**Hand-over note: robot vacuum cleaner that also mops**

The customer is a household-appliance brand that sells vacuum cleaners under its own name. It wants a floor robot that sweeps, vacuums and wet-wipes flats with hard floors and short carpets, 300,000 a year. It sits in the lower middle of the range, so cost weighs heavily, but the top must look clean.

- Runs under furniture with 95 mm of clear height. The body turns on the spot in a 400 mm gap; soft bristles may reach beyond. At most 3.5 kg.
- 14.4 V, 35 W, 2,200 Pa of suction, 1.5 hours a charge at standard suction, at least 0.25 m/s.
- At least 0.4 l of dust and 0.25 l of water.
- Crosses 15 mm door sills when it only vacuums.
- Covers a room in planned lanes and finds its way home.
- Stops at stairs. Pushes furniture with less than 5 N, and knows which side it touched.
- Uses the customer's present dock: two sprung contacts, 80 mm apart, 50 mm behind the robot's front edge, which meet its underside 10 mm above the floor. They give 20 V and 1.2 A. Allow 6 mm of docking error each way.
- Lives with hair, grit and water. Owners empty, fill and clear hair without tools. The brand's repair counters change the battery with a screwdriver.
- IEC 60335-2-2. Every drive must stop if the controller fails.

The maker is a contract appliance factory with a toolroom, press shop, moulding shop, printing and painting, board assembly and final lines. It buys castings, turned parts, textiles, rubber goods, motors, cells and packaging from regular suppliers.

## Design

**Fitting everything under 95 mm**

Turning on the spot in 400 mm settles the plan. A square 350 mm wide sweeps 495 mm over its corners. A round body with its wheels on the diameter sweeps only itself, so I take two half rounds of 175 mm radius, 3 mm apart: 350 by 353 mm.

For finding the way, a laser turret is the obvious choice. It adds about 20 mm to a body of 81 mm, and 101 mm no longer goes under the furniture. I use a camera that looks at the ceiling through the front panel, and the encoders of the wheel motors.

The dock's contacts fix the belly at 10 mm. Battery, caster and main board go in front, the brush just ahead of the axle, the dust bin behind it under a lid, and the blower behind the bin. Dust and water together need 0.65 l, and a bin that fits there holds about 0.5 l, so water can't share it. It gets a flat tank of its own, from 3 to 21.5 mm above the floor, under the raised rear floor.

The bin's section behind its door is about 2,500 mm². Times 207 mm that is 0.52 l, or about 0.5 l after draft and finger troughs. The tank has about 20,000 mm² of water area, 14.5 mm deep: 0.29 l.

**Wheels that drive, drop and climb**

A 70 mm tyre at 80 rpm gives π × 0.07 × 80 / 60 = 0.29 m/s. A 5,000 rpm motor then needs about 62:1. Two stages of 7.9:1 would end in an 87-tooth wheel; at module 0.7 its radius is 30 mm, which leaves 5 mm to the floor before it has a case. Three stages (12:48, 12:48, 11:43) give 62.5:1 in a slim arm beside the tyre.

I allow 8 N of drag from brushes and wet cloth: 8 × 0.035 / 2 = 0.14 N m a wheel. The 3 W motor gives 5.7 mN m, or 0.36 N m at the wheel before losses, and I rate the drive at 0.15.

A 15 mm sill is harder. With the whole 30 N on two wheels, each needs 30 × 0.0287 / 2 = 0.43 N m, against a peak of 0.5. That peak puts 33 N on the last teeth, roughly 40 MPa on a 4 mm face, which suits a short stall only.

Up to 15 N on the tyre acts 10 mm inboard of a 688 ball bearing. A stub in the gearbox cover takes the tilt, with about 15 N. The cases are PA6-GF30, to hold the gear centres; the gears alternate between acetal and PA6.

Each arm swings on a 4 mm pin, 50 mm ahead of the axle, and drops its wheel by 26 mm. A 9 N spring, 44 mm above the pivot, presses the tyre down with 9 × 44 / 50 = 7.9 N. Two make 16 N, so the body rests on the arms' stops as long as the wheels carry a little over half the weight. A switch under each arm reports a hanging wheel.

**Dirt from the floor to the filter**

A fixed brush either loses the floor or digs in. Mine hangs in a housing that floats about a pivot 47 mm ahead of the roller, 6 degrees up and 3 down, until it rides on two skids. Its 9 W motor and 6.5:1 gears give 1,220 rpm and 0.07 N m before losses; I rate the brush at 0.05. Rows and blades run in a V that sweeps dirt to the middle, where a thin silicone bellows leads it to the bin and follows the float.

The side brush needs about 0.03 N m. A bought 1 W gearmotor gives 0.06 at 150 rpm. Its bristles reach about 36 mm past the rim. A screw would keep owners from pulling it off to clear hair, so its TPU hub has a lip, 0.8 mm thick round a 3 mm hole, that snaps over a 3.4 mm stud on the shaft. With a modulus of perhaps 40 MPa the lip grips with 40 / 1.5 × 0.4 / 3 × π × 3 × 0.8 = 27 N, and over the stud's 30 degree shoulder the pull is about the same.

Air leaves the bin through a bought pleated filter, runs down a hood and enters the bought 2,200 Pa blower from below. The blower hangs on rubber grommets, so soft foam and a rubber sleeve make its joints.

**A bumper that knows left from right**

A bumper on straight guides moves both switches at once. Here slotted tongues ride on four posts, and the flank slots are wide, so a knock on one side swings it by 0.55 degrees. The near lever's nose then moves 2.3 mm and the far one's 0.7 mm; a flag cuts its light barrier at about 1.5 mm. Each lever spring presses with 4.4 N at 11 mm, which is 1.5 N at the nose, 32 mm out.

**Making 300,000 a year**

At this volume the shells are moulded in ABS with walls of 2 to 2.5 mm and mostly 0.6 degrees of draft. The bumper is PC-ABS for knocks. Bin and tank are clear PC, so that the owner sees the level. Where a feature would need awkward slides I split the piece: the grille is welded in so that its holes have a straight pull, and the lid's hinge arms are welded on so that the lid has no undercut. Tyres and brush blades are moulded onto their cores. Foam gaskets and cloth are die cut, and the charge plates stamped.

**Power, leads and water**

The bought four-cell pack holds 14.4 × 2.6 = 37 Wh and has its own protection. Behind a 7 A fuse, the drives at their limits draw 5.6 A. Every driver's input is pulled low, and a reset or the watchdog opens the main switch, so no drive runs without the controller.

Leads run round the wheel towers to the rear, and fences keep them off the wheel springs. Keys, camera and bumper have service loops. In the tank a small pump feeds two outlets through 4 by 2 mm hoses.

**Assembly and service**

The chassis takes contacts, small sensors, side-brush motor, wheel modules, levers, brush module and caster, then air hood, blower, main board and bin. The deck is held 70 mm up while keys and camera are plugged in, then screwed from below. Bumper, battery and bottom cover follow; roller, guard, side brush and tank come last. For a new battery, the tank, the side brush, one screw cap and six cover screws come off.

**Check against the brief**

- Height: met, 82 of 95 mm over the lid's finger lip. Turning circle: met, 353 of 400 mm, or 366 mm with the side brush's TPU arms. Mass: to be tested, budgeted at 3.1 kg, or 3.4 kg with a full tank.
- Voltage: met, 4 × 3.6 = 14.4 V. Power: met, 2.4 A × 14.4 V = 35 W. Suction: 2,200 Pa at the blower; leaks to be tested. So is cleaning on hard floors and short carpets, with the 8 N of drag that I allow.
- 1.5 hours: to be tested. It needs an average of 25 W; at 35 W the pack lasts 64 minutes. Standard suction cuts the blower from 20 W to 7 W, which leaves about 1,100 Pa and a tenth of the charge to spare.
- Speed, dust and water: met, at 0.29 m/s, 0.5 l and 0.29 l against 0.25 m/s, 0.4 l and 0.25 l.
- Sills: to be tested. 15 mm passes under the bumper's 17 mm and meets ramps, but a sharp edge asks more grip than smooth rubber has, so the tread must bite. The drive must also give almost three times its rated torque within the motor's 0.6 A limit. With the tank on, its blunt front edge stops at sills.
- Stairs: to be tested. The foremost sensors are 25 mm ahead of the trailing caster's contact, which leaves 85 ms at full speed; just after reversing, it is only 11 mm. Until the caster trails again, the controller keeps the robot to 0.13 m/s, which leaves the same 85 ms.
- Push: missed at full speed, else to be tested. The springs give 3.6 N at full travel, plus friction, but take up only 3.3 N × 3 mm = 0.01 J of the robot's 3.1 × 0.29² / 2 = 0.13 J. On a signal from the obstacle sensors, the controller slows it to 0.04 m/s before it touches: with a full tank, and two motor rotors of perhaps 15 g that feel like 4 kg through the gears, that is 7.4 × 0.04² / 2 = 0.006 J. The motors push on until the barriers trip at 1.5 mm, which leaves the springs only 0.005 J, so braking must take up the rest or the speed come down. Whether the sensors see dark or thin legs in time is to be tested; for any that they miss, the bumper needs a longer soft travel. Touched side: met for knocks from ahead, where the near lever's 2.3 mm passes the barrier's 1.5 mm and the far one's 0.7 mm doesn't; near the flanks, where a knock comes mostly sideways, to be tested.
- Lanes and homing: to be tested. The camera's processor is a modest one. A caster roller that is black all over would give the sensor above it nothing to count, so a white 4 mm pin is sunk 0.3 mm into its tread and marks each turn, or 82 mm of travel.
- Dock: met; the plates reach at least 7.5 mm each way from the contacts, against 6 mm of error.
- Hair without tools: met at the main brush, whose guard comes off by two finger latches. To be tested at the side brush, which a pull of about 27 N frees by the sum above; whether it also holds on carpet must be tried. Missed at the caster, which the bottom cover holds in. It needs a catch that lets it swivel freely, holds it on carpet and lets go by hand; the catch's shape and force, and a grip for the fingers, have to be worked out, and the model doesn't have them. Hair behind the drive wheels' screwed hubs: to be tested; if it winds in, they need a catch that opens by hand. Emptying and filling: met, as the bin, its door, the tank's latches and the filler plug all work by hand. Battery: met, with a screwdriver for six screws.
- Safety standard: to be tested. A jammed main brush draws 2.2 A until the controller cuts it, after 2 seconds. If the controller doesn't, a thermal fuse in the motor's end cap opens at 130 °C. It works only once, because a cut-out that closed again as it cooled could start the brush under the owner's fingers; the motor must then be replaced. Whether the fuse opens before the winding overheats is to be tested.
- Drives stop if the controller fails: to be tested, through the pulled-down inputs, the watchdog and the main switch.
- Life with hair, grit and water: to be tested. Clean top: met, no screw shows from above.
- 300,000 a year: not shown; moulding cycles, cavities and line times have to be worked out.
- Cost: not costed; parts, tools and assembly must be priced before release.

design.py (build123d, millimetres) builds the pieces and their assembly, and ends with product, the parts list, where each made piece names the folder of its shop programs. Its other words: bodies: what moves as one, the first standing still; joins: how the copies of a body hold; joints: a tree, each at 0 in the pose drawn; stops: copies that meet at the end of a range; couples: gears, screws, belts and cables; followers: pushed along until they touch; rolls: how it runs on the floor; springs: their two ends; cables: drawn only; order: each copy with the way it comes from, and how far; show: about six seconds of the product at work; along: threaded on before the wire is fixed; bends: pressed aside as the other moves; limbs: a latch, tab or flap that bends as part of its piece; yearly: how many are made in a year; spec: the ratings, loads, sizes and flows of such a product; drives: what moves each axis. Part 1 of 4:

FILE: design.py
"""Robot vacuum with a mopping tank, 353 x 350 x 81.3. The front is -y, the robot's left is +x."""
import math
from functools import cache

from build123d import *


# ---- Mouldings and fastenings
WALL, THIN, DRAFT = 2.5, 2.0, 0.6
PILOT, CLEAR, BOSS = 2.3, 3.2, 6.0  # for ST2.9 screws
SMALL_PILOT, SMALL_CLEAR, SMALL_BOSS = 1.75, 2.5, 4.8  # for ST2.2 screws
LEAD_IN = 0.4  # at the mouths of seats and pin holes
SIDES = (1, -1)  # left, right

# ---- Levels above the floor
BELLY, FLOOR, DECK, TOP = 10.0, 24.0, 76.0, 81.3
FLOOR_TOP, DECK_UNDER, LID_UNDER = FLOOR + WALL, DECK - WALL, TOP - WALL

# ---- Plan: two half rounds, 3 apart, round a disc of lid and front panel
RADIUS, HALF_GAP = 175.0, 1.5
FRONT, REAR = (0, -HALF_GAP), (0, HALF_GAP)
DISC_R, NOSE_R, SHELL_R = 160.0, 163.0, 173.5
SHELL_LEAN, SHELL_KNEE = 3.2, 67.0
SHELL_START, SEAM_Y, SEAM_GAP = 3.5, -78.0, 0.7
GRILLE_HALF, GRILLE_TOP, GRILLE_HOLE, GRILLE_PITCH, GRILLE_ROWS = 122.0, 63.0, 1.9, 4.2, 7
REAR_SCREWS = [(92.5, 61.0), (136.0, 91.0), (35.0, 160.0)]
FRONT_SCREWS = [(128.0, -82.0), (30.5, -144.5)]
DECK_SEAT, TOWER_TOP = 52.0, 54.5
COVER_SCREWS = [(73.0, -127.0), (88.0, -64.0), (146.0, 29.0)]
COVER_SEAT, COVER_BOSS = 14.5, 16.5
COVER_R, COVER_END, HUMP_END, HUMP_HALF = 167.0, 42.0, 67.0, 109.3
COVER_LIP = 16.1  # the front edge thins to this level, so that a sill meets a ramp

# ---- Top
BUTTON_Y, BUTTON_W, KEY_PITCH = -101.7, 18.6, 18.0
CAMERA_Y, CAMERA_D, CAMERA_EARS, DISH_Z = -135.4, 17.6, 15.0, 80.1
PANEL_SCREWS, PANEL_BOSS = [(98.0, -90.0), (50.0, -92.0), (48.0, -136.0)], 70.0
KEY_BOARD_Z, KEY_SCREW_X, KEY_TOP, KEY_TRAVEL, KEY_PLAY, CAMERA_Z = 66.0, 12.0, 72.6, 0.3, 0.3, 68.0
HINGE_XS, HINGE_W, HINGE_Y, HINGE_Z, LID_OPEN = (82.0, -65.0), 9.0, -87.0, 76.0, 100.0
HINGE_NECK, HINGE_LUG, HINGE_ARM = (10.5, 16.5), 20.5, 22.0  # radii from the pin
WIFI_LAMP, RESET_HOLE = (55.0, -65.0), (34.0, -65.0)

# ---- Bumper
BUMPER_FOOT, BUMPER_IN, BUMPER_OUT, WINDOW_IN, BUMPER_TRAVEL = 20.6, 169.5, 172.5, 170.5, 3.0
WINDOW_Z, WINDOW_H, WINDOW_ARC = 50.5, 25.0, 77.5
STRIP_Z, STRIP_SCREW_R, STRIP_SCREW_ANGLES = 17.0, 167.8, (-84, -56, -29, 0, 29, 56, 84)
STRIP_HOLES = [(SMALL_CLEAR, 4.6), (2.8, 4.8)]  # hole and head's recess at the middle three screws, and at the outer four, as strip and bumper shrink differently
TONGUE_POSTS, FLANK_PLAY = [(66.0, -143.0), (157.0, -14.0)], 1.3
BUMPER_SKEW = round(math.degrees(BUMPER_TRAVEL / 2 / TONGUE_POSTS[1][0]), 2)  # one flank right back, the other still out
EYE_ANGLES, EYE_GAP = (-44, -29, -15, 0, 15, 29, 44), 3.2  # the obstacle sensors; emitter and receiver stand so far to each side
EYE_BOARD_Z, EYE_BOARD_R, EYE_BOARD_ARC, EYE_SCREW_ANGLES = 47.0, (157.5, 168.0), 50.0, (-40, 0, 40)
LEVER_AT, LEVER_Z, LEVER_L, LEVER_SPRING_X, LEVER_SEAT_Y, BARRIER_AT = (50.0, -146.0), 31.5, 32.0, 61.0, -131.0, (73.0, -134.5)
LEVER_STOP_Y = LEVER_AT[1] - 1.3  # just ahead of the lever's front face

# ---- Drive wheels
AXLE_Z, TYRE_D, TYRE_X, TYRE_W, RIM_D, TREAD_BLOCKS = 35.0, 70.0, 120.5, 19.0, 60.0, 20
PIVOT_Y, PIVOT_Z, WHEEL_DROP = -50.0, 24.0, 29.0
ARM_X, ARM_SLOPE, ARM_SEAM, ARM_W = 131.5, 14.5, 7.5, 15.0
WELL_X, WELL_ROOF, WELL_END = 109.5, 63.5, 38.0
WHEEL_STAGES = [(0.7, 11, 43), (0.6, 12, 48), (0.5, 12, 48)]  # module, pinion and wheel, from the axle to the motor
ARM_AXES = [sum(m * (a + b) / 2 for m, a, b in WHEEL_STAGES[:k]) for k in range(4)]
ARM_SCREWS = [(28.0, 17.7), (8.0, -20.2), (47.0, -15.0)]
GEAR_W, INNER_GEARS, OUTER_GEARS, HEX, PIVOT_WAIST = 4.0, 2.5, 6.9, 6.5, -8.0
BEARING_SEAT = 15.93  # seat of a 688 bearing, 8 x 16 x 5, which a shoulder and the gear hold both ways; its crush ribs are drawn as a plain press fit
SPRING_X, SPRING_Z, SPRING_POST_Y, HORN_W, SPRING_HOOK_W, SPRING_TAB_W = 140.2, 68.0, 19.4, 5.0, 2.4, 5.2
SPRING_EYES = (PIVOT_Y + HORN_W / 2 + 0.6, SPRING_POST_Y - 0.6)  # y of the wheel spring's ends
CARRIER_Z, CARRIER_LUG_Z, CARRIER_END, TOE_L, PIVOT_END = 15.5, FLOOR - THIN, 148.8, 9.0, 136.8
CARRIER_SCREWS, CARRIER_DOWELS = [(114.0, -71.0), (152.0, -44.5)], [(124.5, -71.0), (152.0, -38.0)]  # the front one and the outer one of each
DOWEL_HOLE, DOWEL_SLOT = 3.08, 0.5
GEAR_PIN_SEATS = (-2.0, 0.9)  # the floors of the second and the first gear's pin holes
PIVOT_FOOT, BUSH = -18.5, (5.5, 4.05, 4.0)  # the inner end of the arm's boss; outside, bore and length of the bush in each end
DROP_SWITCH_AT, DROP_FINGER_Z, DROP_STROKE = (124.5, -57.8), 24.6, 3.0

# ---- Caster, charge plates, cliff sensors, battery
CASTER_Y, CASTER_R, CASTER_TRAIL, CASTER_ROLLER_R, CASTER_THRUST = -131.5, 23.5, 7.0, 13.0, 33.0
CASTER_DOME = [(12.0, 6.5), (CASTER_R, 13.2)]  # a ramp of 30 degrees from the belly down to the roller
CASTER_MARK, MARK_SUNK = (4.0, 3.0), 0.3  # the white pin in the roller's tread, by which the sensor counts turns
PLATE_AT, PLATE_W, PLATE_L, PLATE_T = (40.0, -127.0), 16.0, 18.0, 0.4
CLIFFS, CLIFF_L, CLIFF_W, CLIFF_Z = [(155.5, 16.0), (157.5, 65.5)], 26.0, 9.0, 16.0  # radius, angle from the front
BATTERY_Y, BATTERY_Z, BATTERY_SIZE, BATTERY_ROOF, BATTERY_PLUG = -83.8, 13.0, (135.0, 37.0, 19.0), 33.0, (89.0, -98.0)

# ---- Main brush
BRUSH_Y, BRUSH_Z, CORE_R, BRUSH_X = -33.0, 18.5, 13.0, (-78.0, 92.0)
BRUSH_R, SKID_Z, SKID_XS = BRUSH_Z, 0.8, (-93.5, 102.3)  # as drawn the tips just touch; the head's weight presses them in until it rides on its skids
CORE_BORE, TUFT_D, TUFT_R, TUFTS, CHEVRON = 20.0, 2.8, (10.9, 14.0), 30, 6.0
BRUSH_MID, WIRE_PITCH, LATCH_PITCH = 6.5, 57.5, 75.0
HOOD_R, HOOD_X, HOOD_END, GUARD_Z = 21.5, (-80.5, 105.5), 11.5, 4.0
GUARD_BEVEL, PROW_Y, PROW_W = 35.0, -49.4, 2.3  # the head's front is a ramp from the belly down to the guard's sole, so that a sill lifts it
PROW_TOP, TAB_Z = 9.5, 12.0  # where the housing sits on the guard's upturned front, and where the guard's tabs hook into it
FLOAT_Y, FLOAT_ARM_X, FLOAT, SINK, SINK_STOP_Y = -80.0, 76.0, 6.0, 3.0, -58.0  # degrees up and down
BRUSH_STAGES, BRUSH_SLOPE = [(0.8, 12, 25), (0.8, 14, 44)], 73.0
BRUSH_AXES = [sum(m * (a + b) / 2 for m, a, b in BRUSH_STAGES[:k]) for k in range(3)]
BRUSH_CASE_W, BRUSH_COVER_SCREWS, BRUSH_CASE_SCREWS = 16.5, [(4.0, 20.0), (4.0, -20.0), (47.6, 0.0)], [(-10.0, 11.5), (4.5, 11.5)]

# ---- Side brush
SIDE_AT, SIDE_ANGLE, SIDE_ARM, SIDE_TIP, SIDE_ARM_Z = (-112.0, -92.0), 246.0, 38.0, 67.0, 8.0
SIDE_DISH_R, SIDE_DISH_Z, SIDE_COLLAR_D, TUFT_W = 45.0, BELLY + 0.8, 31.0, (4.2, 9.0)  # the tufts' width at root and tip
SIDE_MOTOR_AT, SIDE_SCREWS = (-96.0, -104.0), [(-114.0, -111.0), (-94.0, -85.0), (-80.0, -113.0)]

# ---- Bin bay, bin and air path
BAY_HALF, BAY_FRONT, BAY_SLOPE, PORT_Y = 107.0, -26.0, 44.0, -0.5  # the slope is the plane y + z = BAY_SLOPE
PORT_TOP, PORT_BOTTOM, PORT_H = 56.0, 76.0, 18.0
BIN_HALF, BIN_FRONT, BIN_BACK, BIN_BOTTOM, DOOR_FOOT_Y, BIN_HINGE = 105.5, -24.5, 51.0, 18.0, 19.0, (45.0, 21.0, 15.1)
DOOR_T, SEAL_T, SEAL_FREE = 2.8, 1.2, 1.7  # along y
BIN_LIFT, DOOR_OPEN, TONGUE_LIFT = 150.0, 189.0, 4.5
NOTCH_HALF, NOTCH_Y, NOTCH_Z = 12.0, -33.0, 66.0
GRIP_X, GRIP_Y, GRIP_Z = (14.0, 34.0), 8.0, 70.8  # two finger troughs in the bin's top
FILTER_HALF, FILTER_Z, FILTER_END = 76.0, (30.0, 68.0), 62.3
SEAL_LEAN = 3.0  # the filter and its gasket lean back, so that they meet only as the bin comes home
OUTLET_Y, OUTLET_HALF, PLENUM_TOP, PLENUM_SCREWS = 64.5, 82.0, 42.0, [(58.0, 84.0), (-45.0, 145.0)]
FAN_AT, FAN_R, FAN_Z, FAN_EAR_R, FAN_EARS, FAN_POST = (-45.0, 116.0), 37.0, 43.4, 44.0, (10, 160, 215), 48.0
PLENUM_FOOT, FAN_SPIGOT_D, FAN_SPIGOT_H = FLOOR_TOP + 1, 5.8, 5.0
FAN_MOUTH = (-26.0, -8.0, 154.0)  # from x, to x, y
SPEAKER_AT = (80.0, 118.0)

# ---- Water tank
TANK_Z, TANK_TOP, TANK_DAM, HOOK_X, POGO_AT = 3.0, 21.5, 76.0, 142.5, (121.0, 62.0)
HOOK_Z, HOOK_W, HOOK_END, LATCH_TRAVEL, TANK_PULL = (12.0, 19.0), 4.0, 57.0, 2.2, 140.0
HOOK_XS = (HOOK_X - 1.2, HOOK_X - 1.2 + HOOK_W)
CLOTH_T, HOOK_STRIP_T, HEM_Y, HEM_HALF, HEM_SLOT = 4.0, 0.5, 49.0, 100.0, 1.8  # the tank's flat base squeezes the cloth by a quarter
HOOK_STRIP_TURNS, HEM_SUNK = (0, 86), 0.5
DRIP_Y, HOSE_Z, HOSE_D, HOSE_BORE, HOSE_X, ELBOW_Z = 73.0, 16.2, 4.0, 2.0, (2.0, 58.0), 5.5
LATCH_Y, LATCH_Z, TAIL_Y, TAIL_R, FILLER_AT, DRIP_XS = 60.0, 13.0, 158.0, 6.0, (-85.0, 108.0), (-60.0, 60.0)

# ---- Main board and its plugs
PCB, BOARD_Z = 1.6, 50.0
BOARD_OUTLINE = [(-82, -67), (-82, -126), (-62, -138), (62, -138), (82, -126), (82, -60), (-32, -60), (-32, -67)]
BOARD_SCREWS, BOARD_PROP = [(60.0, -113.0), (45.0, -74.0)], (77.0, -73.0)
PLUGS = {  # x, y and turn
    "battery": (69, -98, 90), "left wheel": (77.5, -105, 90), "left cliff": (77.5, -119.5, 90), "speaker": (78, -65.5, 90), "bin": (71.5, -66, 90),
    "fan": (-77.5, -75.5, 90), "right wheel": (-77.5, -93, 90), "side brush": (-77.5, -106.5, 90), "right cliff": (-77.5, -118.5, 90),
    "brush": (-51, -83, 0), "tank": (22, -64.5, 0), "keys": (4, -76, 0), "charge": (15, -133.5, 0), "caster": (24, -133.5, 0), "bumper": (-18, -133.5, 0),
    "front left cliff": (42, -133.5, 0), "front right cliff": (-42, -133.5, 0), "left bump": (55, -133.5, 0), "right bump": (-55, -133.5, 0),
    "left drop": (70.5, -113, 90), "right drop": (-70.5, -113, 90),
}
CAMERA_PLUG, KEY_PLUG, EYE_PLUG_ANGLE = (0.0, -132.5), (0.0, 17.5), -6.5


# ================================================================ sketches and features

def sin(degrees):
    return math.sin(math.radians(degrees))


def cos(degrees):
    return math.cos(math.radians(degrees))


def polar(r, angle, centre=(0, 0)):
    return centre[0] + r * cos(angle), centre[1] + r * sin(angle)


def ahead(r, angle, centre=FRONT):
    """The point at radius r, so many degrees to the left of straight ahead."""
    return polar(r, angle - 90, centre)


def paired(spots):
    """Each spot and its mirror image, left first."""
    return [(side * x, y) for x, y in spots for side in SIDES]


def both(sketch):
    """A sketch and its mirror image."""
    return [sketch, sketch.mirror(Plane.YZ)]


def outline(*corners):
    """A polygon; a third number rounds that corner."""
    points = [c[:2] for c in corners]
    clockwise = sum(a[0] * b[1] - b[0] * a[1] for a, b in zip(points, points[1:] + points[:1])) < 0
    with BuildSketch() as sketch:
        Polygon(*(points[::-1] if clockwise else points), align=None)
        for x, y, r in (c for c in corners if len(c) == 3):
            fillet(sketch.vertices().sort_by_distance((x, y, 0))[0], r)
    return sketch.sketch


def rect(x0, x1, y0, y1, r=0.0):
    with BuildSketch() as sketch, Locations(((x0 + x1) / 2, (y0 + y1) / 2)):
        if r:
            RectangleRounded(abs(x1 - x0), abs(y1 - y0), r)
        else:
            Rectangle(abs(x1 - x0), abs(y1 - y0))
    return sketch.sketch


def discs(d, *centres):
    with BuildSketch() as sketch, Locations(*(centres or [(0, 0)])):
        Circle(d / 2)
    return sketch.sketch


def hexagon(across_flats):
    with BuildSketch() as sketch:
        RegularPolygon(across_flats / 2, 6, major_radius=False)
    return sketch.sketch


def belt(*circles):
    """The outline drawn taut round circles (x, y, r), which are listed anticlockwise."""
    ways = [math.degrees(math.atan2(b[1] - a[1], b[0] - a[0]) - math.acos((a[2] - b[2]) / math.dist(a[:2], b[:2])))
            for a, b in zip(circles, circles[1:] + circles[:1])]
    with BuildSketch() as sketch:
        with BuildLine():
            for k, (x, y, r) in enumerate(circles):
                start, end, following = ways[k - 1], ways[k], circles[(k + 1) % len(circles)]
                ThreePointArc(*(polar(r, a, (x, y)) for a in (start, start + (end - start) % 360 / 2, end)))
                Line(polar(r, end, (x, y)), polar(following[2], end, following))
        make_face()
    return sketch.sketch


def oval(a, b, width):
    return belt((*a, width / 2), (*b, width / 2))


def band(r0, r1, a0, a1, centre=(0, 0)):
    """Part of a ring, from angle a0 to a1."""
    with BuildSketch() as sketch:
        with BuildLine():
            for r in (r0, r1):
                ThreePointArc(*(polar(r, a, centre) for a in (a0, (a0 + a1) / 2, a1)))
            for a in (a0, a1):
                Line(polar(r0, a, centre), polar(r1, a, centre))
        make_face()
    return sketch.sketch


def d_flat(d, across):
    """A shaft's section with one flat."""
    return discs(d) & rect(-d, across - d / 2, -d, d)


def teeth(module, count, pinion):
    """Involute teeth at 20 degrees, shifted +0.3 on a pinion and -0.3 on a wheel. A wheel has a tooth toward +x, a pinion a gap toward -x."""
    shift, backlash, pitch_r = 0.3 if pinion else -0.3, 0.15 * module, module * count / 2
    base_r, tip_r, root_r = pitch_r * cos(20), pitch_r + module * (0.95 + shift), pitch_r - module * (1.25 - shift)
    involute = lambda r: math.tan(math.acos(base_r / r)) - math.acos(base_r / r)
    thick = module * (math.pi / 2 + 2 * shift * sin(20) / cos(20)) - backlash
    half = lambda r: math.degrees(thick / 2 / pitch_r + involute(pitch_r) - involute(max(r, base_r)))
    foot_r, step = max(root_r, base_r), 360 / count
    flank = (foot_r, 0.55 * foot_r + 0.45 * tip_r, tip_r)
    edges = []
    for k in range(count):
        mid = k * step + (180 + step / 2 if pinion else 0)
        rise, fall = ([polar(r, mid + way * half(r)) for r in flank] for way in (-1, 1))
        root = [fall[0], polar(root_r, mid + half(foot_r)), polar(root_r, mid + step - half(foot_r)), polar(foot_r, mid + step - half(foot_r))]
        edges += [Edge.make_three_point_arc(*rise), Edge.make_line(rise[2], fall[2]), Edge.make_three_point_arc(*fall[::-1])]
        edges += [Edge.make_line(a, b) for a, b in zip(root, root[1:]) if math.dist(a, b) > 1e-6]
    return Face(Wire(edges))


def prisms(sketches, z0, z1, on=Plane.XY, draft=DRAFT):
    """Sketches on a plane, extruded from level z0 to z1; they narrow toward z1 by the draft."""
    way, start = on.z_dir * math.copysign(1, z1 - z0), on.offset(z0)
    solids = []
    for sketch in sketches if isinstance(sketches, list) else [sketches]:
        for face in (start * sketch).faces():
            solid = Solid.extrude(face, way * abs(z1 - z0))
            if draft:
                solid = solid.draft([f for f in solid.faces() if abs(f.normal_at().dot(way)) < 0.01], Plane(start.origin, z_dir=way), draft)
            solids.append(solid)
    return solids


def pad(sketches, z0, z1, on=Plane.XY, draft=DRAFT):
    add(prisms(sketches, z0, z1, on, draft))


def pocket(sketches, z0, z1, on=Plane.XY, draft=DRAFT):
    add(prisms(sketches, z0, z1, on, draft), mode=Mode.SUBTRACT)


def holes(d, spots, z0, z1, on=Plane.XY):
    """Pin holes and seats, without draft."""
    pocket(discs(d, *spots), z0, z1, on, draft=0)


def lead_ins(d, spots, z, into, on=Plane.XY, size=LEAD_IN):
    """Chamfers at the mouths of holes at level z; into is the way that the holes run, 1 or -1."""
    add([Solid.make_cone(d / 2 + size, d / 2, size, Plane(on.from_local_coords((*spot, z)), z_dir=on.z_dir * into)) for spot in spots], mode=Mode.SUBTRACT)


def two_way(sketches, z0, parting, z1, on=Plane.XY):
    """Prisms that are drafted both ways from the parting."""
    return prisms(sketches, parting, z0, on) + prisms(sketches, parting, z1, on)


def across(section, x0, x1):
    """A section in y and z, run from x0 to x1."""
    return prisms(section, x0, x1, Plane.YZ, draft=0)[0]


def spun(profile, start=0.0, arc=360.0, centre=(0, 0)):
    """A profile in radius and height, revolved about an upright axis."""
    return Pos(*centre) * Rot(0, 0, start) * Solid.revolve((Plane.XZ * profile).face(), arc, Axis.Z)


def half_turn(profile, centre):
    """The front or the rear half round."""
    return spun(profile, 180 if centre == FRONT else 0, 180, centre)


# ---- Planes that pieces and features stand on
AFT = Plane((0, 0, 0), x_dir=(-1, 0, 0), z_dir=(0, 1, 0))  # sketches in -x and z, levels in y
SLOPE = Plane((0, PORT_Y, BAY_SLOPE - PORT_Y), x_dir=(-1, 0, 0), z_dir=(0, 1, 1))  # the bay's port
BRUSH_CASE = Plane((HOOD_X[0], BRUSH_Y, BRUSH_Z), x_dir=(0, -cos(BRUSH_SLOPE), sin(BRUSH_SLOPE)), z_dir=(-1, 0, 0))


def seal_plane(y):
    """The leaning plane of the filter's seal, through y at the filter's middle; sketches in -x and about z."""
    return Plane((0, y, sum(FILTER_Z) / 2), x_dir=(-1, 0, 0), z_dir=(0, cos(SEAL_LEAN), -sin(SEAL_LEAN)))


def past_seal(y, way):
    """All that lies behind (1) or ahead of (-1) that plane."""
    return prisms(rect(-150, 150, -80, 80), 0, way * 60, seal_plane(y), draft=0)[0]


def arm_plane(side):
    """A wheel gearbox: the origin on the axle, x toward the motor, z outboard."""
    return Plane((side * ARM_X, 0, AXLE_Z), x_dir=(0, -cos(ARM_SLOPE), sin(ARM_SLOPE)), z_dir=(side, 0, 0))


def spot_on(plane, y, z):
    """Where the robot's (y, z) lies in a sketch on a plane that faces sideways."""
    local = plane.to_local_coords(Vector(plane.origin.X, y, z))
    return local.X, local.Y


def on_arm(y, z):
    return spot_on(arm_plane(-1), y, z)


def cliff_places():
    return [Pos(*ahead(r, side * angle, (0, 0))) * Rot(0, 0, side * angle) for r, angle in CLIFFS for side in SIDES]


def port(grow=0.0):
    """The trapezoid of the suction port."""
    low, high, h = PORT_BOTTOM / 2 + 1.7 * grow, PORT_TOP / 2 + 0.6 * grow, PORT_H / 2 + grow
    return outline(*((x, y, 2.5 + grow) for x, y in ((-low, -h), (low, -h), (high, h), (-high, h))))


def footprint(sketch, plane, onto=Plane.XY):
    """A rounded polygon on a slope, as seen square to another plane."""
    points = [onto.to_local_coords(v.center()) for v in (plane * sketch).vertices()]
    mid = sum(points, Vector()) / len(points)
    return outline(*((p.X, p.Y) for p in sorted(points, key=lambda p: math.atan2(p.Y - mid.Y, p.X - mid.X))))


def horn_plane():
    """In the right gearbox, at the front end of its spring: sketches rearward and inboard."""
    return Plane((*on_arm(SPRING_EYES[0], SPRING_Z), SPRING_X - ARM_X), x_dir=(-cos(ARM_SLOPE), sin(ARM_SLOPE), 0), z_dir=(-sin(ARM_SLOPE), -cos(ARM_SLOPE), 0))


def brush_plan(grow=0.0):
    """The outline of the brush module, seen from below."""
    g = grow
    return outline((-102 - g, -46.5 - g), (-81.5, -54.5 - g), (93, -54.5 - g), (105.5 + g, -47 - g), (105.5 + g, HOOD_END + g), (93 + g, HOOD_END + g),
                   (93 + g, 13 + g), (-79.5 - g, 13 + g), (-79.5 - g, HOOD_END + g), (-102 - g, HOOD_END + g))


# ================================================================ chassis and covers

HOOD_FACET = BRUSH_Y + BRUSH_Z + HOOD_R * math.sqrt(2)  # the housing's flat under the duct is the plane y + z = HOOD_FACET
DUCT_L = (BAY_SLOPE - HOOD_FACET) / math.sqrt(2)
HOOD_CORNER = (HOOD_FACET - BRUSH_Z - HOOD_R, BRUSH_Z + HOOD_R)
HOOD_STOP = BRUSH_Z + (HOOD_CORNER[0] - FLOAT_Y) * sin(FLOAT) + HOOD_R * cos(FLOAT)
FAN_POSTS = [polar(FAN_EAR_R, angle, FAN_AT) for angle in FAN_EARS]
DECK_SCREWS = paired(REAR_SCREWS + FRONT_SCREWS)
MOTOR_LEAD, CLIFF_LEADS = (113.0, -61.5), [(39.0, -149.5), (138.0, -72.0)]  # slots that pass the leads with their plugs
FACET = SLOPE.offset(-DUCT_L)
CASTER_EYE = (0, CASTER_Y + 14)
FLOOR_RIBS = [((side * x0, y0), (side * x1, y1)) for side in SIDES for x0, y0, x1, y1 in ((114.6, 50, 158.7, 50), (101, 66, 101, 133.2), (101, 91, 136, 91), (140, 21, 140, 88))]
FLOOR_RIBS += [((20, 106), (20, 166.3)), ((55, 100), (55, 158.1)), ((0, 140), (91, 140)), ((20, 110), (55, 110)),
               ((69.5, -88), (131, -88)), ((98, -62), (98, -128.4))]


def wheel_well(grow=0.0):
    g = grow
    return outline((WELL_X - g, -65.5 - g), (143.5 + g / 2, -65.5 - g), (147.7 + g, -61 - g / 2), (147.7 + g, 20 + g),
                   (133.5 + g, 20 + g), (133.5 + g, WELL_END + g), (WELL_X - g, WELL_END + g))


def tongue_pads(width):
    """The faces between which the bumper's tongues slide."""
    (fx, fy), (sx, sy) = TONGUE_POSTS
    return both(discs(width, (fx, fy))) + both(oval((sx, sy - 4), (sx, sy + 4), width - 3) + discs(width, (sx, sy)))


def bay_and_brush_well():
    """The two rooms that share the sloping wall: the bay opens upward, the well downward."""
    under, scoop = BAY_SLOPE - WALL * math.sqrt(2), 7.0
    bay = prisms(rect(-BAY_HALF, BAY_HALF, BAY_FRONT, OUTLET_Y, 4), DECK_UNDER, BELLY + WALL)[0]
    well = prisms(outline((-106.7, -60.6), (106.7, -60.6), (106.7, 14.7), (-106.7, 14.7)), BELLY, 70)[0]
    above = across(outline((-36, BAY_SLOPE + 36), (17, BAY_SLOPE - 17), (17.3, 0), (80, 0), (80, 80)), -120, 120)
    below = across(outline((-70, 0), (-70, HOOD_STOP), (BAY_FRONT, HOOD_STOP), (BAY_FRONT + 0.3, under - BAY_FRONT - 0.3), (under, 0)), -120, 120)
    scoops = [across(outline((-36, BAY_SLOPE - scoop + 36), (-1.5, 38.5), (10, 38.5), (10, 80), (-36, 80)), -120, 120) & p & bay
              for p in prisms(both(outline((40, -30), (120, -30), (120, 9), (80, 9))), DECK_UNDER, 30)]
    humps = [across(outline((-36, under - scoop + 36), (-2.5, 36), (10, 36), (10, 80), (-36, 80)), -120, 120) & p
             for p in prisms(both(outline((35.5, -30), (120, -30), (120, 9), (75.5, 9))), 30, DECK_UNDER, draft=-DRAFT)]
    return (bay & above) + scoops, (well & below) - humps


def make_chassis():
    bay, brush_well = bay_and_brush_well()
    battery = rect(-68.2, 68.2, BATTERY_Y - 19.2, BATTERY_Y + 19.2, 1)
    battery_walls = rect(-70.5, 70.5, BATTERY_Y - 21.5, BATTERY_Y + 21.5, 4)
    px, py = PLATE_AT
    with BuildPart() as chassis:
        # floor, with the low wall behind the bumper
        pad(discs(2 * NOSE_R) + (discs(2 * SHELL_R - 5.7, REAR) & rect(-200, 200, SHELL_START + 2.6, 200)), FLOOR, FLOOR_TOP, draft=0)
        pad([band(NOSE_R - WALL, NOSE_R - 0.1, a0, a1) for a0, a1 in ((179, 232), (308, 361))], FLOOR_TOP, 40)
        # housings that stand on it
        pad(rect(-WELL_X, WELL_X, BAY_FRONT - 3, HUMP_END + 0.5, 6), FLOOR_TOP, DECK_UNDER)
        pad(rect(-WELL_X + 1, WELL_X - 1, -63.1, -20), FLOOR_TOP, HOOD_STOP + WALL)
        pad(both(wheel_well(WALL)), FLOOR_TOP, WELL_ROOF + WALL)
        pad(rect(-WELL_X + 0.7, -35, -65.2, -22), FLOOR_TOP, WELL_ROOF + 1.5)
        pad(both(rect(107.6, 134.7, -27, 27)), WELL_ROOF + WALL, DECK_UNDER)
        pad([battery_walls], FLOOR_TOP, BATTERY_ROOF + WALL)
        pad(discs(2 * CASTER_R + 11, (0, CASTER_Y)), FLOOR_TOP, CASTER_THRUST + 4.5)
        # what hangs under it: the bay's hump, battery walls, plate pedestals, label pad, tank fittings
        pad(outline((-HUMP_HALF, 12), (HUMP_HALF, 12), (HUMP_HALF, COVER_END + 0.3), (118, COVER_END + 0.3), (111, HUMP_END, 3), (-111, HUMP_END, 3),
                    (-118, COVER_END + 0.3), (-HUMP_HALF, COVER_END + 0.3)), FLOOR, BELLY)
        pad([battery_walls], FLOOR, BATTERY_Z + 0.5)
        pad(both(rect(px - 11, px + 11, py - 12, py + 12, 2.5)), FLOOR, BELLY + PLATE_T)
        pad(rect(-60, 60, 70, 120, 12), FLOOR, FLOOR - 1.4, draft=30)
        pad(both(oval((POGO_AT[0], POGO_AT[1] - 3.5), (POGO_AT[0], POGO_AT[1] + 3.5), 8.5)), FLOOR, FLOOR - 1.7, draft=0)
        # the rooms
        add([*bay.solids(), *brush_well.solids()], mode=Mode.SUBTRACT)
        pocket(both(wheel_well()), FLOOR, WELL_ROOF)
        pocket(both(rect(109.9, 132.3, -24.6, 24.6)), DECK_UNDER, WELL_ROOF)  # the deck is the roof over each tyre
        pocket(battery, BATTERY_Z, BATTERY_ROOF)
        pocket(discs(2 * CASTER_R + 6, (0, CASTER_Y)), FLOOR, CASTER_THRUST + 2)
        pocket(outline((-106.2, -61.2), (-82, -61.2), (-80, -62.8), (-37.5, -62.8), (-37.5, -27.7), (-106.2, -27.7)), FLOOR, WELL_ROOF + 1.5)
        pocket(rect(-106.1, -77, -30, -22), FLOOR, 56.5)
        pocket(both(rect(px - 9, px + 9, py - 10, py + 10, 1)), FLOOR_TOP, BELLY + PLATE_T + THIN)
        pocket(both(outline((109.6, 44.8), (114.7, 44.8), (110.8, 58.5), (109.6, 58.5))), FLOOR_TOP, BELLY + WALL)
        pocket(rect(-OUTLET_HALF - 0.6, OUTLET_HALF + 0.6, 60, 70), DECK_UNDER, FLOOR_TOP)
        pocket(port(1.3), 0.5, -4, SLOPE, draft=0)
        pocket(footprint(port(1.3), SLOPE) & rect(-60, 60, PORT_Y, 20), 50, 25, draft=0)
        pocket(both(rect(SPRING_X - 4.5, SPRING_X + 4.5, PIVOT_Y - HORN_W / 2, SPRING_POST_Y + 0.03)), WELL_ROOF - 1, WELL_ROOF + WALL, draft=0)
        pocket(rect(-48, 48, 78, 110, 2), FLOOR - 1.4, FLOOR - 1.1, draft=0)
        add(across(outline((BAY_FRONT - 1.6, HOOD_STOP - 0.1), (BAY_FRONT + 1, HOOD_STOP - 0.1), (BAY_FRONT + 1, HOOD_STOP + 3)), -48, 48), mode=Mode.SUBTRACT)  # clears the duct's frame
        # the finger notch runs down the bay's front wall, between two small steps; two ledges lie under the port
        pad(rect(-NOTCH_HALF - WALL, NOTCH_HALF + WALL, NOTCH_Y - WALL, BAY_FRONT - 1), HOOD_STOP + WALL, DECK_UNDER)
        add(across(outline((BAY_FRONT - 1, NOTCH_Z - WALL), (BAY_FRONT + 5.5, NOTCH_Z - WALL), (BAY_FRONT - 1, NOTCH_Z + 4)), -21, 21))
        pocket(rect(-NOTCH_HALF, NOTCH_HALF, NOTCH_Y, BAY_FRONT + 6, 1), DECK_UNDER, NOTCH_Z)
        pocket(rect(-NOTCH_HALF, NOTCH_HALF, NOTCH_Y, BAY_FRONT + 2), HOOD_STOP - 0.2, NOTCH_Z - WALL)
        pocket(both(rect(NOTCH_HALF + 2.5, NOTCH_HALF + 6.5, BAY_FRONT + 0.2, BAY_FRONT + 5)), NOTCH_Z + 5, NOTCH_Z + 1, draft=0)
        pad(both(rect(34, 51, 14.6, 17, 0.8)), 26.5, 29.6, draft=0)
        # towers, bosses, posts and seats
        pad(discs(11, *DECK_SCREWS[2:]), FLOOR_TOP, TOWER_TOP)
        pad(discs(11.3, *DECK_SCREWS[:2]), BELLY + WALL, TOWER_TOP)
        pad(discs(BOSS + 0.3, *paired(BOARD_SCREWS[:1])), FLOOR_TOP, BOARD_Z)
        pad(discs(BOSS + 0.2, *paired(BOARD_SCREWS[1:])), BATTERY_ROOF + WALL, BOARD_Z)
        pad(discs(4, BOARD_PROP), FLOOR_TOP, BOARD_Z)
        pad(discs(9, *FAN_POSTS), FLOOR_TOP, FAN_POST)
        pad(discs(FAN_SPIGOT_D, *FAN_POSTS), FAN_POST, FAN_POST + FAN_SPIGOT_H)
        pad(discs(BOSS, *SIDE_SCREWS, *PLENUM_SCREWS), FLOOR_TOP, 34)
        pad(discs(BOSS + 0.2, *paired(COVER_SCREWS)), FLOOR, COVER_BOSS)
        pad(discs(BOSS, *paired([CARRIER_SCREWS[0], CARRIER_DOWELS[0]])), FLOOR, CARRIER_Z + THIN)
        pad(discs(BOSS, *paired(CARRIER_SCREWS[1:])), FLOOR_TOP, FLOOR + 9)
        for dowel, z in zip(CARRIER_DOWELS, (CARRIER_Z, CARRIER_LUG_Z)):
            pad(discs(3, *paired([dowel])), z + THIN, z, draft=0)
            pad(discs(3, *paired([dowel])), z, z - 0.8, draft=30)
        pad(tongue_pads(8.5), FLOOR, STRIP_Z + 2.4)
        pad(discs(5, *paired(TONGUE_POSTS)), STRIP_Z + 2.4, STRIP_Z - 0.2, draft=0)
        pad(discs(8, *paired([LEVER_AT])), FLOOR_TOP, LEVER_Z - 3.7, draft=0)
        pad(discs(5.5, *paired([LEVER_AT])), LEVER_Z - 3.7, LEVER_Z + 3.7)
        pad(discs(9, (0, CASTER_Y)), CASTER_THRUST + 2, CASTER_THRUST, draft=0)
        pad(discs(9, (0, CASTER_Y)), CASTER_THRUST + 4.5, 44)
        pad(both(rect(SPRING_X - 4, SPRING_X + 4, SPRING_POST_Y + 0.03, SPRING_POST_Y + 2.5)), WELL_ROOF + WALL, SPRING_Z + 4)
        # each wheel spring hooks into an eye that lies on its line of pull
        pad(both(rect(SPRING_X - SPRING_TAB_W / 2, SPRING_X + SPRING_TAB_W / 2, SPRING_EYES[1] - 2.9, SPRING_POST_Y + 1.5, 0.8)), SPRING_Z - 1.2, SPRING_Z + 1.2, draft=0)
        holes(1.3, paired([(SPRING_X, SPRING_EYES[1] - 0.05)]), SPRING_Z - 2, SPRING_Z + 2)
        pad(both(rect(FLOAT_ARM_X + 2.4, FLOAT_ARM_X + 6.4, FLOAT_Y - 5.2, FLOAT_Y + 5.2)), FLOOR, BRUSH_Z - 2.7)
        sx = LEVER_SPRING_X
        pad(both(rect(sx - 4.3, sx + 4.3, LEVER_SEAT_Y - 7, LEVER_SEAT_Y + THIN) - rect(sx - 2.8, sx + 2.8, LEVER_SEAT_Y - 8, LEVER_SEAT_Y)), FLOOR_TOP, LEVER_Z + 3)
        pad(both(rect(sx - 2, sx + 2, LEVER_STOP_Y - THIN, LEVER_STOP_Y)), FLOOR_TOP, LEVER_Z + 1)  # holds the sprung lever while the bumper is off
        fx, fy = BARRIER_AT
        pad(both(rect(fx - 6, fx + 6, fy - 4.3, fy + 4.3) - rect(fx - 4.5, fx + 4.5, fy - 3, fy + 3)), FLOOR_TOP, FLOOR_TOP + WALL, draft=0)
        # seats of the cliff sensors, ribs that take the bin's thrust, and fences between the wheel springs and the cables
        for inner, level in ((CLIFF_L / 2 - 1.6, CLIFF_Z + 5), (CLIFF_L / 2 - 0.04, CLIFF_Z + 3.2)):
            pad([place * rib for place in cliff_places() for rib in both(rect(inner, CLIFF_L / 2 + 1.5, -3.8, -0.6))], FLOOR, level, draft=0)
        pad(both(rect(79, 81, 16, DOOR_FOOT_Y - 0.1)), BELLY + WALL, 25)
        pad(both(rect(SPRING_X + 5.4, SPRING_X + 6.9, -45, 15)), WELL_ROOF + WALL, DECK_UNDER - 0.7)
        pad([discs(31.5, SPEAKER_AT) - discs(28.3, SPEAKER_AT)], FLOOR_TOP, FLOOR_TOP + 3, draft=0)
        # ribs that stiffen the floor
        pad(band(165, 167, 4, 176, REAR), FLOOR_TOP, 34)
        pad([oval(a, b, 1.8) for a, b in FLOOR_RIBS], FLOOR_TOP, 33.5)
        # holes
        pocket(discs(6.8, *DECK_SCREWS[2:]), FLOOR, DECK_SEAT)
        pocket(discs(7.1, *DECK_SCREWS[:2]), BELLY, DECK_SEAT)
        holes(CLEAR, DECK_SCREWS, DECK_SEAT, TOWER_TOP)
        holes(PILOT, paired(COVER_SCREWS + CARRIER_SCREWS[:1] + TONGUE_POSTS), COVER_BOSS, FLOOR_TOP - 1)
        holes(PILOT, paired(CARRIER_SCREWS[1:]), FLOOR, FLOOR + 9)
        pocket(discs(PILOT + 0.1, *paired(BOARD_SCREWS[:1])), BOARD_Z, FLOOR_TOP + 3)
        pocket(discs(PILOT + 0.1, *paired(BOARD_SCREWS[1:])), BOARD_Z, BATTERY_ROOF + WALL)
        pocket(discs(PILOT + 0.1, *FAN_POSTS), FAN_POST + FAN_SPIGOT_H, FLOOR_TOP + 3)
        holes(PILOT, SIDE_SCREWS, FLOOR, 33)
        holes(PILOT, PLENUM_SCREWS + paired([LEVER_AT]), LEVER_Z + 4, FLOOR + 1.2)
        holes(4.2, [(0, CASTER_Y)], CASTER_THRUST, 44)
        lead_ins(4.2, [(0, CASTER_Y)], CASTER_THRUST, 1)
        holes(5.2, [CASTER_EYE], CASTER_THRUST + 2, CASTER_THRUST + 4.5)
        pocket(both(oval(MOTOR_LEAD, (MOTOR_LEAD[0], -38), 6)), WELL_ROOF, WELL_ROOF + WALL, draft=0)
        pocket(Pos(*BATTERY_PLUG) * rect(-4, 4, -7, 7), FLOOR, FLOOR_TOP, draft=0)
        pocket(rect(67, 72, BATTERY_PLUG[1] - 2.8, BATTERY_PLUG[1] + 2.8), BATTERY_Z, 20)
        pocket([rect(x - 4.5, x + 4.5, y - 2.8, y + 2.8, 0.5) for x, y in paired(CLIFF_LEADS)], FLOOR, FLOOR_TOP, draft=0)
        holes(23, [SIDE_MOTOR_AT], FLOOR, FLOOR_TOP)
        holes(4, paired([POGO_AT]), FLOOR - 2, FLOOR_TOP)
        pocket(both(oval((POGO_AT[0], POGO_AT[1] - 2.5), (POGO_AT[0], POGO_AT[1] + 2.5), 5)), FLOOR - 1.7, FLOOR - 0.5, draft=0)
        pocket([rect(x - 2.6, x + 2.6, py + way * (PLATE_L / 2 - 1.6 * PLATE_T), py + way * (PLATE_L / 2 + 0.5)) for x in (px, -px) for way in SIDES], BELLY, BELLY + 3, draft=0)
        saddle = outline((FLOAT_Y - 2.75, 14), (FLOAT_Y + 2.75, 14), (FLOAT_Y + 2.65, BRUSH_Z + 2.65, 2.5), (FLOAT_Y - 2.65, BRUSH_Z + 2.65, 2.5))
        add([across(saddle, side * (FLOAT_ARM_X + 2), side * (FLOAT_ARM_X + 7)) for side in SIDES], mode=Mode.SUBTRACT)
    return chassis.part


def belly_profile(lift, rim):
    """The bottom cover's underside from the axis out, or a face so much higher; with rim it runs on up to the rear shell."""
    flat = [(0, BELLY + lift), (140, BELLY + lift, 60)]
    return flat + ([(164 - lift / 3, 14.2 + lift, 10 - lift), (SHELL_R - 1 - lift, 20 + lift / 3, 4 - lift), (SHELL_R - lift, FLOOR)] if rim else [(COVER_R, 14.7 + lift)])


def side_dish(lift):
    """All that lies under the shallow dish round the side brush, or under a face so much higher."""
    return spun(outline((0, 5), (SIDE_DISH_R + 2, 5), (SIDE_DISH_R + 2, BELLY + lift - 0.2), (SIDE_DISH_R - 8, SIDE_DISH_Z + lift, 60), (0, SIDE_DISH_Z + lift)), centre=SIDE_AT)

def make_bottom_cover():
    front = outline(*belly_profile(0, False)[:-1], (COVER_R - 4.5, 13.9), (COVER_R, COVER_LIP), *belly_profile(THIN, False)[::-1])
    ears = outline(*belly_profile(0, True), *belly_profile(THIN, True)[::-1])
    inside = spun(outline(*belly_profile(1, True), (SHELL_R - 1, 30), (0, 30)))
    screws, (px, py) = paired(COVER_SCREWS), PLATE_AT
    with BuildPart() as cover:
        add([spun(front) & prisms(rect(-200, 200, -200, SHELL_START), 0, 30, draft=0)[0], spun(ears) & prisms(rect(-200, 200, SHELL_START, COVER_END), 0, 30, draft=0)[0]])
        add(side_dish(THIN) & inside)
        # walls that end the flanks, and the hooks for the tank
        walls = prisms(both(rect(HUMP_HALF + 0.4, 180, COVER_END - 2.2, COVER_END - 0.05)) + both(rect(165, 180, SHELL_START + 0.05, SHELL_START + 2.2)), BELLY, FLOOR)
        add([wall & inside for wall in walls])
        inner, outer = HOOK_XS
        hook = outline((inner - 1.3, COVER_END - 1), (outer + 1.5, COVER_END - 1), (outer + 1.5, COVER_END + 0.5), (outer, COVER_END + 2), (outer, HOOK_END), (inner + 0.8, HOOK_END),
                       (inner - 1.2, 54), (inner - 1.2, 53), (inner, 53), (inner, COVER_END + 2), (inner - 1.3, COVER_END + 0.7))
        pad(both(hook + rect(HOOK_X - 6, HOOK_X + 1, COVER_END - 1, COVER_END + 0.55)), *HOOK_Z)
        # a rib ties each hook to the screw ahead of it
        add([rib & inside for rib in prisms(both(rect(inner + 0.8, outer - 0.8, COVER_SCREWS[2][1] + 3.6, COVER_END - 1.5)), BELLY, HOOK_Z[1])])
        # collars, screw cups, sensor pockets and pads
        stubs = prisms(discs(2 * CASTER_R + 5, (0, CASTER_Y)), BELLY, 16.7) + prisms(discs(9.6, *screws), BELLY, COVER_BOSS)
        stubs += prisms([place * rect(-14.4, 14.4, -5.8, 5.8, 2.2) for place in cliff_places()], BELLY, CLIFF_Z + 2.8)
        stubs += prisms(tongue_pads(7.5), BELLY, STRIP_Z - 0.2)
        stubs += prisms(both(rect(FLOAT_ARM_X + 3, FLOAT_ARM_X + 5.6, FLOAT_Y - 4, FLOAT_Y + 4)), BELLY, BRUSH_Z - 2.7)
        stubs += prisms(both(rect(FLOAT_ARM_X - 3, FLOAT_ARM_X + 3, SINK_STOP_Y - 2, SINK_STOP_Y)), BELLY, BRUSH_Z - 3 - (SINK_STOP_Y - FLOAT_Y) * sin(SINK))
        stubs += prisms([rect(x - 1, x + 1, BATTERY_Y - 16, BATTERY_Y + 16) for x in (-45, 0, 45)], BELLY, BATTERY_Z)
        add([stub & inside for stub in stubs])
        # openings
        pocket(brush_plan(1.0) + rect(-103, 106.5, 5, 50) + rect(-HUMP_HALF - 0.3, HUMP_HALF + 0.3, 11.7, 50), 5, 30, draft=0)
        pocket(both(outline((109.9, -40.5, 1), (147.3, -40.5, 2), (147.3, 19.5, 4), (134, 19.5), (134, 37.5, 1), (109, 37.5), (109, 12.5), (109.9, 11))), 5, 20, draft=0)
        pocket(both(rect(px - 11.1, px + 11.1, py - 12.1, py + 12.1, 2.6)), 5, 20, draft=0)
        pocket(discs(2 * CASTER_R + 1.4, (0, CASTER_Y)), BELLY - 1, 17)
        pocket(discs(2 * CASTER_R + 2, (0, CASTER_Y + 3)), BELLY, BELLY + 1.4, draft=66)
        pocket(both(band(COVER_R - 1.6, COVER_R + 2, -30.5, -18.5)), BELLY, 20, draft=0)
        add(side_dish(0), mode=Mode.SUBTRACT)
        holes(SIDE_COLLAR_D + 0.8, [SIDE_AT], 5, 20)
        pocket(discs(6.4, *screws), BELLY - 1, COVER_SEAT)
        holes(CLEAR, screws, COVER_SEAT, COVER_BOSS)
        pocket([place * rect(-CLIFF_L / 2 - 0.15, CLIFF_L / 2 + 0.15, -CLIFF_W / 2 - 0.15, CLIFF_W / 2 + 0.15, 1) for place in cliff_places()], CLIFF_Z + 3, CLIFF_Z, draft=0)
        pocket([place * rect(-14.3, 14.3, -5.7, 5.7, 3) for place in cliff_places()], BELLY, CLIFF_Z, draft=15)
        pocket([place * rect(-15, 15, -7, 1 - CLIFF_W / 2) for place in cliff_places()], CLIFF_Z + 3, STRIP_Z - 0.3, draft=0)  # the bumper swings over the pockets' outer walls
    return cover.part


def rear_wall(inset=0.0, thick=WALL):
    """The section of the rear shell's straight part."""
    foot, knee = SHELL_R - inset, SHELL_R - SHELL_LEAN - inset
    return outline((foot, FLOOR), (knee, SHELL_KNEE), (knee - thick, SHELL_KNEE), (foot - thick, FLOOR))


def grille_field(grow=0.0):
    return outline((-GRILLE_HALF - 0.7 - grow, FLOOR - 1), (GRILLE_HALF + 0.7 + grow, FLOOR - 1), (GRILLE_HALF + grow, GRILLE_TOP + grow), (-GRILLE_HALF - grow, GRILLE_TOP + grow))


def make_deck():
    knee = SHELL_R - SHELL_LEAN
    shell = outline((SHELL_R, FLOOR), (knee, SHELL_KNEE, 40), (168.2, 81, 1.1), (165.7, 81, 0.6), (164.6, DECK, 1), (150, DECK), (150, DECK_UNDER),
                    (166.9, DECK_UNDER, 1), (knee - WALL, SHELL_KNEE), (SHELL_R - WALL, FLOOR))
    end_wall = outline((NOSE_R + 0.4, FLOOR), (SHELL_R - 1, FLOOR), (knee - 1, SHELL_KNEE), (167.5, 75), (NOSE_R - 0.4, 75))
    behind_bumper = outline((SHELL_START + 0.7, 20), (SHELL_START, DECK - 1.3), (SHELL_START + 0.8, 85), (200, 85), (200, 20))
    hinge_blocks = [rect(x + way * 4.9, x + way * 9.5, HINGE_Y - 3.5, HINGE_Y + 3.5) for x in HINGE_XS for way in SIDES]
    panel, keys, camera = paired(PANEL_SCREWS), paired([(KEY_SCREW_X, BUTTON_Y)]), paired([(CAMERA_EARS, CAMERA_Y)])
    with BuildPart() as deck:
        pad(discs(2 * NOSE_R), DECK_UNDER, DECK, draft=0)
        ends = half_turn(end_wall, REAR) & across(outline((0, 20), (SHELL_START + 2.2, 20), (SHELL_START + 2.9, 80), (0, 80)), -200, 200)
        add((half_turn(shell, REAR) + ends) & across(behind_bumper, -200, 200))
        # the shell's front edges are blended
        corner = Pos(SHELL_R, SHELL_START + 0.65, FLOOR) * outline((-2.9, -0.2), (-0.45, 0.45, 2.5), (0.2, 2.9), (1, 2.9), (1, -1), (-2.9, -1))
        blend = Solid.extrude(corner.face(), Vector(-SHELL_LEAN, -0.55, SHELL_KNEE - FLOOR) * 1.4)
        add([blend, blend.mirror(Plane.YZ)], mode=Mode.SUBTRACT)
        pad(band(NOSE_R - THIN, NOSE_R, 180, 360), DECK_UNDER, 68)
        pocket(grille_field(), 100, 200, AFT, draft=0)
        # bosses, cups and hinge saddles
        pad(discs(BOSS + 0.4, *DECK_SCREWS), DECK_UNDER, TOWER_TOP)
        pad(discs(9, *panel), DECK_UNDER, PANEL_BOSS - THIN)
        pad(discs(SMALL_BOSS, *keys), DECK_UNDER, KEY_BOARD_Z + PCB)
        pad(discs(SMALL_BOSS, *camera), DECK_UNDER, CAMERA_Z + THIN)
        pad(hinge_blocks, DECK, HINGE_Z + 1.1, draft=0)
        pad([rect(x + way * 5.1, x + way * 6.9, HINGE_Y - 14, HINGE_Y + 19.5) for x in HINGE_XS for way in SIDES], DECK_UNDER, DECK_UNDER - 3, draft=0)
        pad([rect(x - 0.8, x + 0.8, 80, end) for x, end in paired([(20, 159), (70, 146), (110, 122)])]
            + [rect(-half, half, y - 0.8, y + 0.8) for y, half in ((80, 135), (136, 88))], DECK_UNDER, DECK_UNDER - 2.3, draft=0)
        pocket(discs(PILOT + 0.1, *DECK_SCREWS), TOWER_TOP, DECK_UNDER)
        holes(SMALL_PILOT, keys + camera, KEY_BOARD_Z, DECK - 1)
        pocket(discs(SMALL_BOSS + 0.6, *panel), DECK, PANEL_BOSS)
        holes(SMALL_CLEAR, panel, PANEL_BOSS, PANEL_BOSS - THIN)
        pocket([rect(x - 8.2, x + 8.2, HINGE_Y - 1.1, HINGE_Y + 1.1) for x in HINGE_XS], HINGE_Z + 1.1, HINGE_Z - 1.1, draft=0)
        # the bay's mouth, with the finger notch, two corner steps and two pads for the bin; hinge slots, lamp and reset
        half = BAY_HALF - 0.3
        left = [(NOTCH_HALF, NOTCH_Y, 1), (NOTCH_HALF, BAY_FRONT), (half, BAY_FRONT, 3), (half, 53), (84, 53, 2), (84, 64)]
        pocket(outline(*left, *((-x, *rest) for x, *rest in left[::-1])) - both(rect(75, 85, BAY_FRONT - 1, BIN_FRONT - 0.1)), DECK, DECK_UNDER, draft=0)
        pocket(both(outline((83, 52), (half, 52), (half, 64, 4), (83, 64))), DECK, DECK - 1, draft=0)
        pocket([rect(x - 4.9, x + 4.9, HINGE_Y - 13, HINGE_Y + HINGE_NECK[1] + 0.4) for x in HINGE_XS], DECK, DECK_UNDER, draft=0)
        pocket(oval((0, BUTTON_Y - 9), (0, BUTTON_Y + 9), 12), DECK, DECK_UNDER, draft=0)
        holes(13.4, [(0, CAMERA_Y)], DECK, DECK_UNDER)
        holes(2.1, [WIFI_LAMP, RESET_HOLE], DECK, DECK_UNDER)
        pocket(both(band(153, 155, -29.5, -1) + band(153, NOSE_R - 0.6, -1.5, -0.7)), DECK, DECK - 0.8, draft=0)
    return deck.part


def make_grille():
    step = math.degrees(GRILLE_PITCH / SHELL_R)
    spots = [(SHELL_R * sin((k + row % 2 / 2) * step), 37 + row * GRILLE_PITCH * sin(60)) for row in range(GRILLE_ROWS) for k in range(-30, 31 - row % 2)]
    flange = rect(-GRILLE_HALF - 3, GRILLE_HALF + 3, FLOOR_TOP + 0.3, GRILLE_TOP + 2) - rect(-GRILLE_HALF + 2, GRILLE_HALF - 2, 0, GRILLE_TOP - 2)
    with BuildPart() as grille:
        add(half_turn(rear_wall(), REAR) & prisms(grille_field(-0.1), 100, 200, AFT, draft=0)[0])
        # the flange laps behind the shell and is welded to it
        add(half_turn(rear_wall(WALL, 1.3), REAR) & prisms(flange, 100, 200, AFT, draft=0)[0])
        pin = prisms(hexagon(GRILLE_HOLE), -10, 4, AFT, draft=0)[0]
        add([Pos(x, math.sqrt(SHELL_R ** 2 - x * x), z) * pin for x, z in spots], mode=Mode.SUBTRACT)
    return grille.part


def top_disc():
    """Lid and front panel are one disc with a softened edge."""
    return spun(outline((0, TOP), (DISC_R - 1.2, TOP), (DISC_R - 0.3, TOP - 0.4), (DISC_R, TOP - 1.1), (DISC_R - 0.05, LID_UNDER), (0, LID_UNDER)), start=270)


def make_front_panel():
    edge = SEAM_Y - SEAM_GAP
    ahead_of_seam = rect(-200, 200, -200, edge)
    ends = (0, BUTTON_Y + 7.5), (0, CAMERA_Y)
    with BuildPart() as panel:
        add(top_disc() & prisms(ahead_of_seam, 70, 90, draft=0)[0])
        pad((discs(2 * DISC_R - 0.1) & ahead_of_seam) - (discs(2 * DISC_R - 3.2) & rect(-200, 200, -200, edge - 1.5)) - [rect(x - 5, x + 5, edge - 3, edge + 1) for x in HINGE_XS], LID_UNDER, DECK, draft=0)
        # pads behind the dish and over the hinge pins; screw bosses
        pad(oval(*ends, 27), LID_UNDER, DISH_Z - 2.3, draft=0)
        pad([rect(x + way * 5.2, x + way * 7.2, HINGE_Y - 3, HINGE_Y + 3) for x in HINGE_XS for way in SIDES], LID_UNDER, HINGE_Z + 1.1, draft=0)
        pad(discs(SMALL_BOSS + 0.2, *paired(PANEL_SCREWS)), LID_UNDER, PANEL_BOSS)
        pocket(discs(SMALL_PILOT + 0.05, *paired(PANEL_SCREWS)), PANEL_BOSS, LID_UNDER)
        add(across(outline((edge, TOP - 1.1), (edge - 0.1, DECK), (edge + 2, DECK)), -200, 200), mode=Mode.SUBTRACT)
        # the dish with the button and the camera
        pocket(oval(*ends, 25.6), TOP, DISH_Z, draft=66)
        pocket(oval((0, BUTTON_Y - KEY_PITCH / 2), (0, BUTTON_Y + KEY_PITCH / 2), BUTTON_W + 0.5), TOP, DECK, draft=0)
        holes(CAMERA_D + 0.1, [(0, CAMERA_Y)], TOP, DISH_Z - 1.2)
        holes(13.4, [(0, CAMERA_Y)], TOP, DECK)
    return panel.part


def make_lid():
    behind_seam = across(outline((SEAM_Y, 90), (SEAM_Y, TOP - 1.1), (SEAM_Y + 1.6, LID_UNDER), (SEAM_Y + 1.7, 70), (200, 70), (200, 90)), -200, 200)
    scallops = [(0, DISC_R + 17), (DISC_R + 22, -5), (-DISC_R - 22, -5)]
    lip = (discs(2 * DISC_R - 0.1) - discs(50, *scallops)) - (discs(2 * DISC_R - 3.2) - discs(53, *scallops))
    with BuildPart() as lid:
        add(top_disc())
        pad(lip, LID_UNDER, DECK, draft=0)
        # the finger lip swells up at the rear edge
        swell = spun(outline((0, TOP - 1), (24, TOP - 1), (24, TOP - 0.2), (0, TOP + 0.9)), centre=(0, DISC_R + 2))
        add(swell & prisms(discs(2 * DISC_R - 2.4), TOP - 1, TOP + 2, draft=20)[0])
        add(behind_seam, mode=Mode.INTERSECT)
        # ribs that locate the hinge arms for welding
        end = HINGE_Y + HINGE_ARM
        pad([rect(x - 6, x + 6, -70, end + 1.4) - rect(x - 4.6, x + 4.6, -71, end + 0.1) for x in HINGE_XS], LID_UNDER, LID_UNDER - 1.5, draft=0)
    return lid.part


@cache
def make_lid_hinge():
    """A gooseneck of I section about its pin; x is the robot's y. Its lug meets the deck's underside, and bears the 10 N on the open lid at which the robot tips."""
    (r0, r1), rise, under, shut = HINGE_NECK, LID_UNDER - HINGE_Z, DECK_UNDER - HINGE_Z, Rot(0, 0, -LID_OPEN)
    spoke = shut * outline((0, 1.6), (0, -1.6), (r0 + 0.5, -3.4), (r0 + 1, 1.6))
    neck = (band(r0, r1, -LID_OPEN - 19, 20) & rect(-20, 20, -20, rise)) + spoke + discs(5.2) + rect(r0 + 2, HINGE_ARM, rise - WALL, rise)
    lug = shut * outline((r1 - 1.5, under), (HINGE_LUG, under), (HINGE_LUG, under - 2.4), (r1 - 0.8, under - 4.2), (r0 + 1, under - 1.3))
    with BuildPart() as hinge:
        add(two_way(neck, -HINGE_W / 2, 0, HINGE_W / 2))
        pad(lug, -2.2, 2.2, draft=0)
        for side in SIDES:
            pocket(band(r0 + 1.8, r1 - 1.8, -LID_OPEN - 11, 3), side * HINGE_W / 2, side * 1.2)
        holes(2, [(0, 0)], -5, 5)
        for side in SIDES:
            lead_ins(2, [(0, 0)], side * HINGE_W / 2, -side, size=0.3)
    return hinge.part


def make_button():
    ends = (0, -KEY_PITCH / 2), (0, KEY_PITCH / 2)
    under = DISH_Z - 2.3 - KEY_PLAY
    with BuildPart() as button:
        pad(oval(*ends, BUTTON_W + 3), under - 1, under, draft=0)
        pad(oval(*ends, BUTTON_W), under, DISH_Z + 0.3, draft=0)
        fillet(button.edges().group_by(Axis.Z)[-1], 0.4)
        pocket(oval(*ends, BUTTON_W - 3), under - 1, DISH_Z - 1.2, draft=0)
        pad(discs(2.6, *ends), DISH_Z - 1.2, KEY_TOP)  # plungers
    return button.part


def make_camera_holder():
    ears = (CAMERA_EARS, 0), (-CAMERA_EARS, 0)
    with BuildPart() as holder:
        pad(belt((*ears[0], 3.8), (0, 0, 10), (*ears[1], 3.8), (0, 0, 10)), 0, THIN, draft=0)
        pad(discs(16.5), THIN, DECK_UNDER - CAMERA_Z - 0.2)
        pad(discs(13), DECK_UNDER - CAMERA_Z - 0.2, DISH_Z - 2.4 - CAMERA_Z)
        pocket(rect(-4.25, 4.25, -4.25, 4.25), 0, 3, draft=0)
        pocket(discs(8.4), 3, 10)
        holes(SMALL_CLEAR, ears, 0, THIN)
    return holder.part


def make_camera_lens():
    with BuildPart() as lens:
        pad(discs(13), 0, 1.2, draft=0)
        add(spun(outline((0, 1.2), (4.9, 1.2), (4.9, 1.9), (2.5, 2.3, 8), (0, 2.3))))
    return lens.part
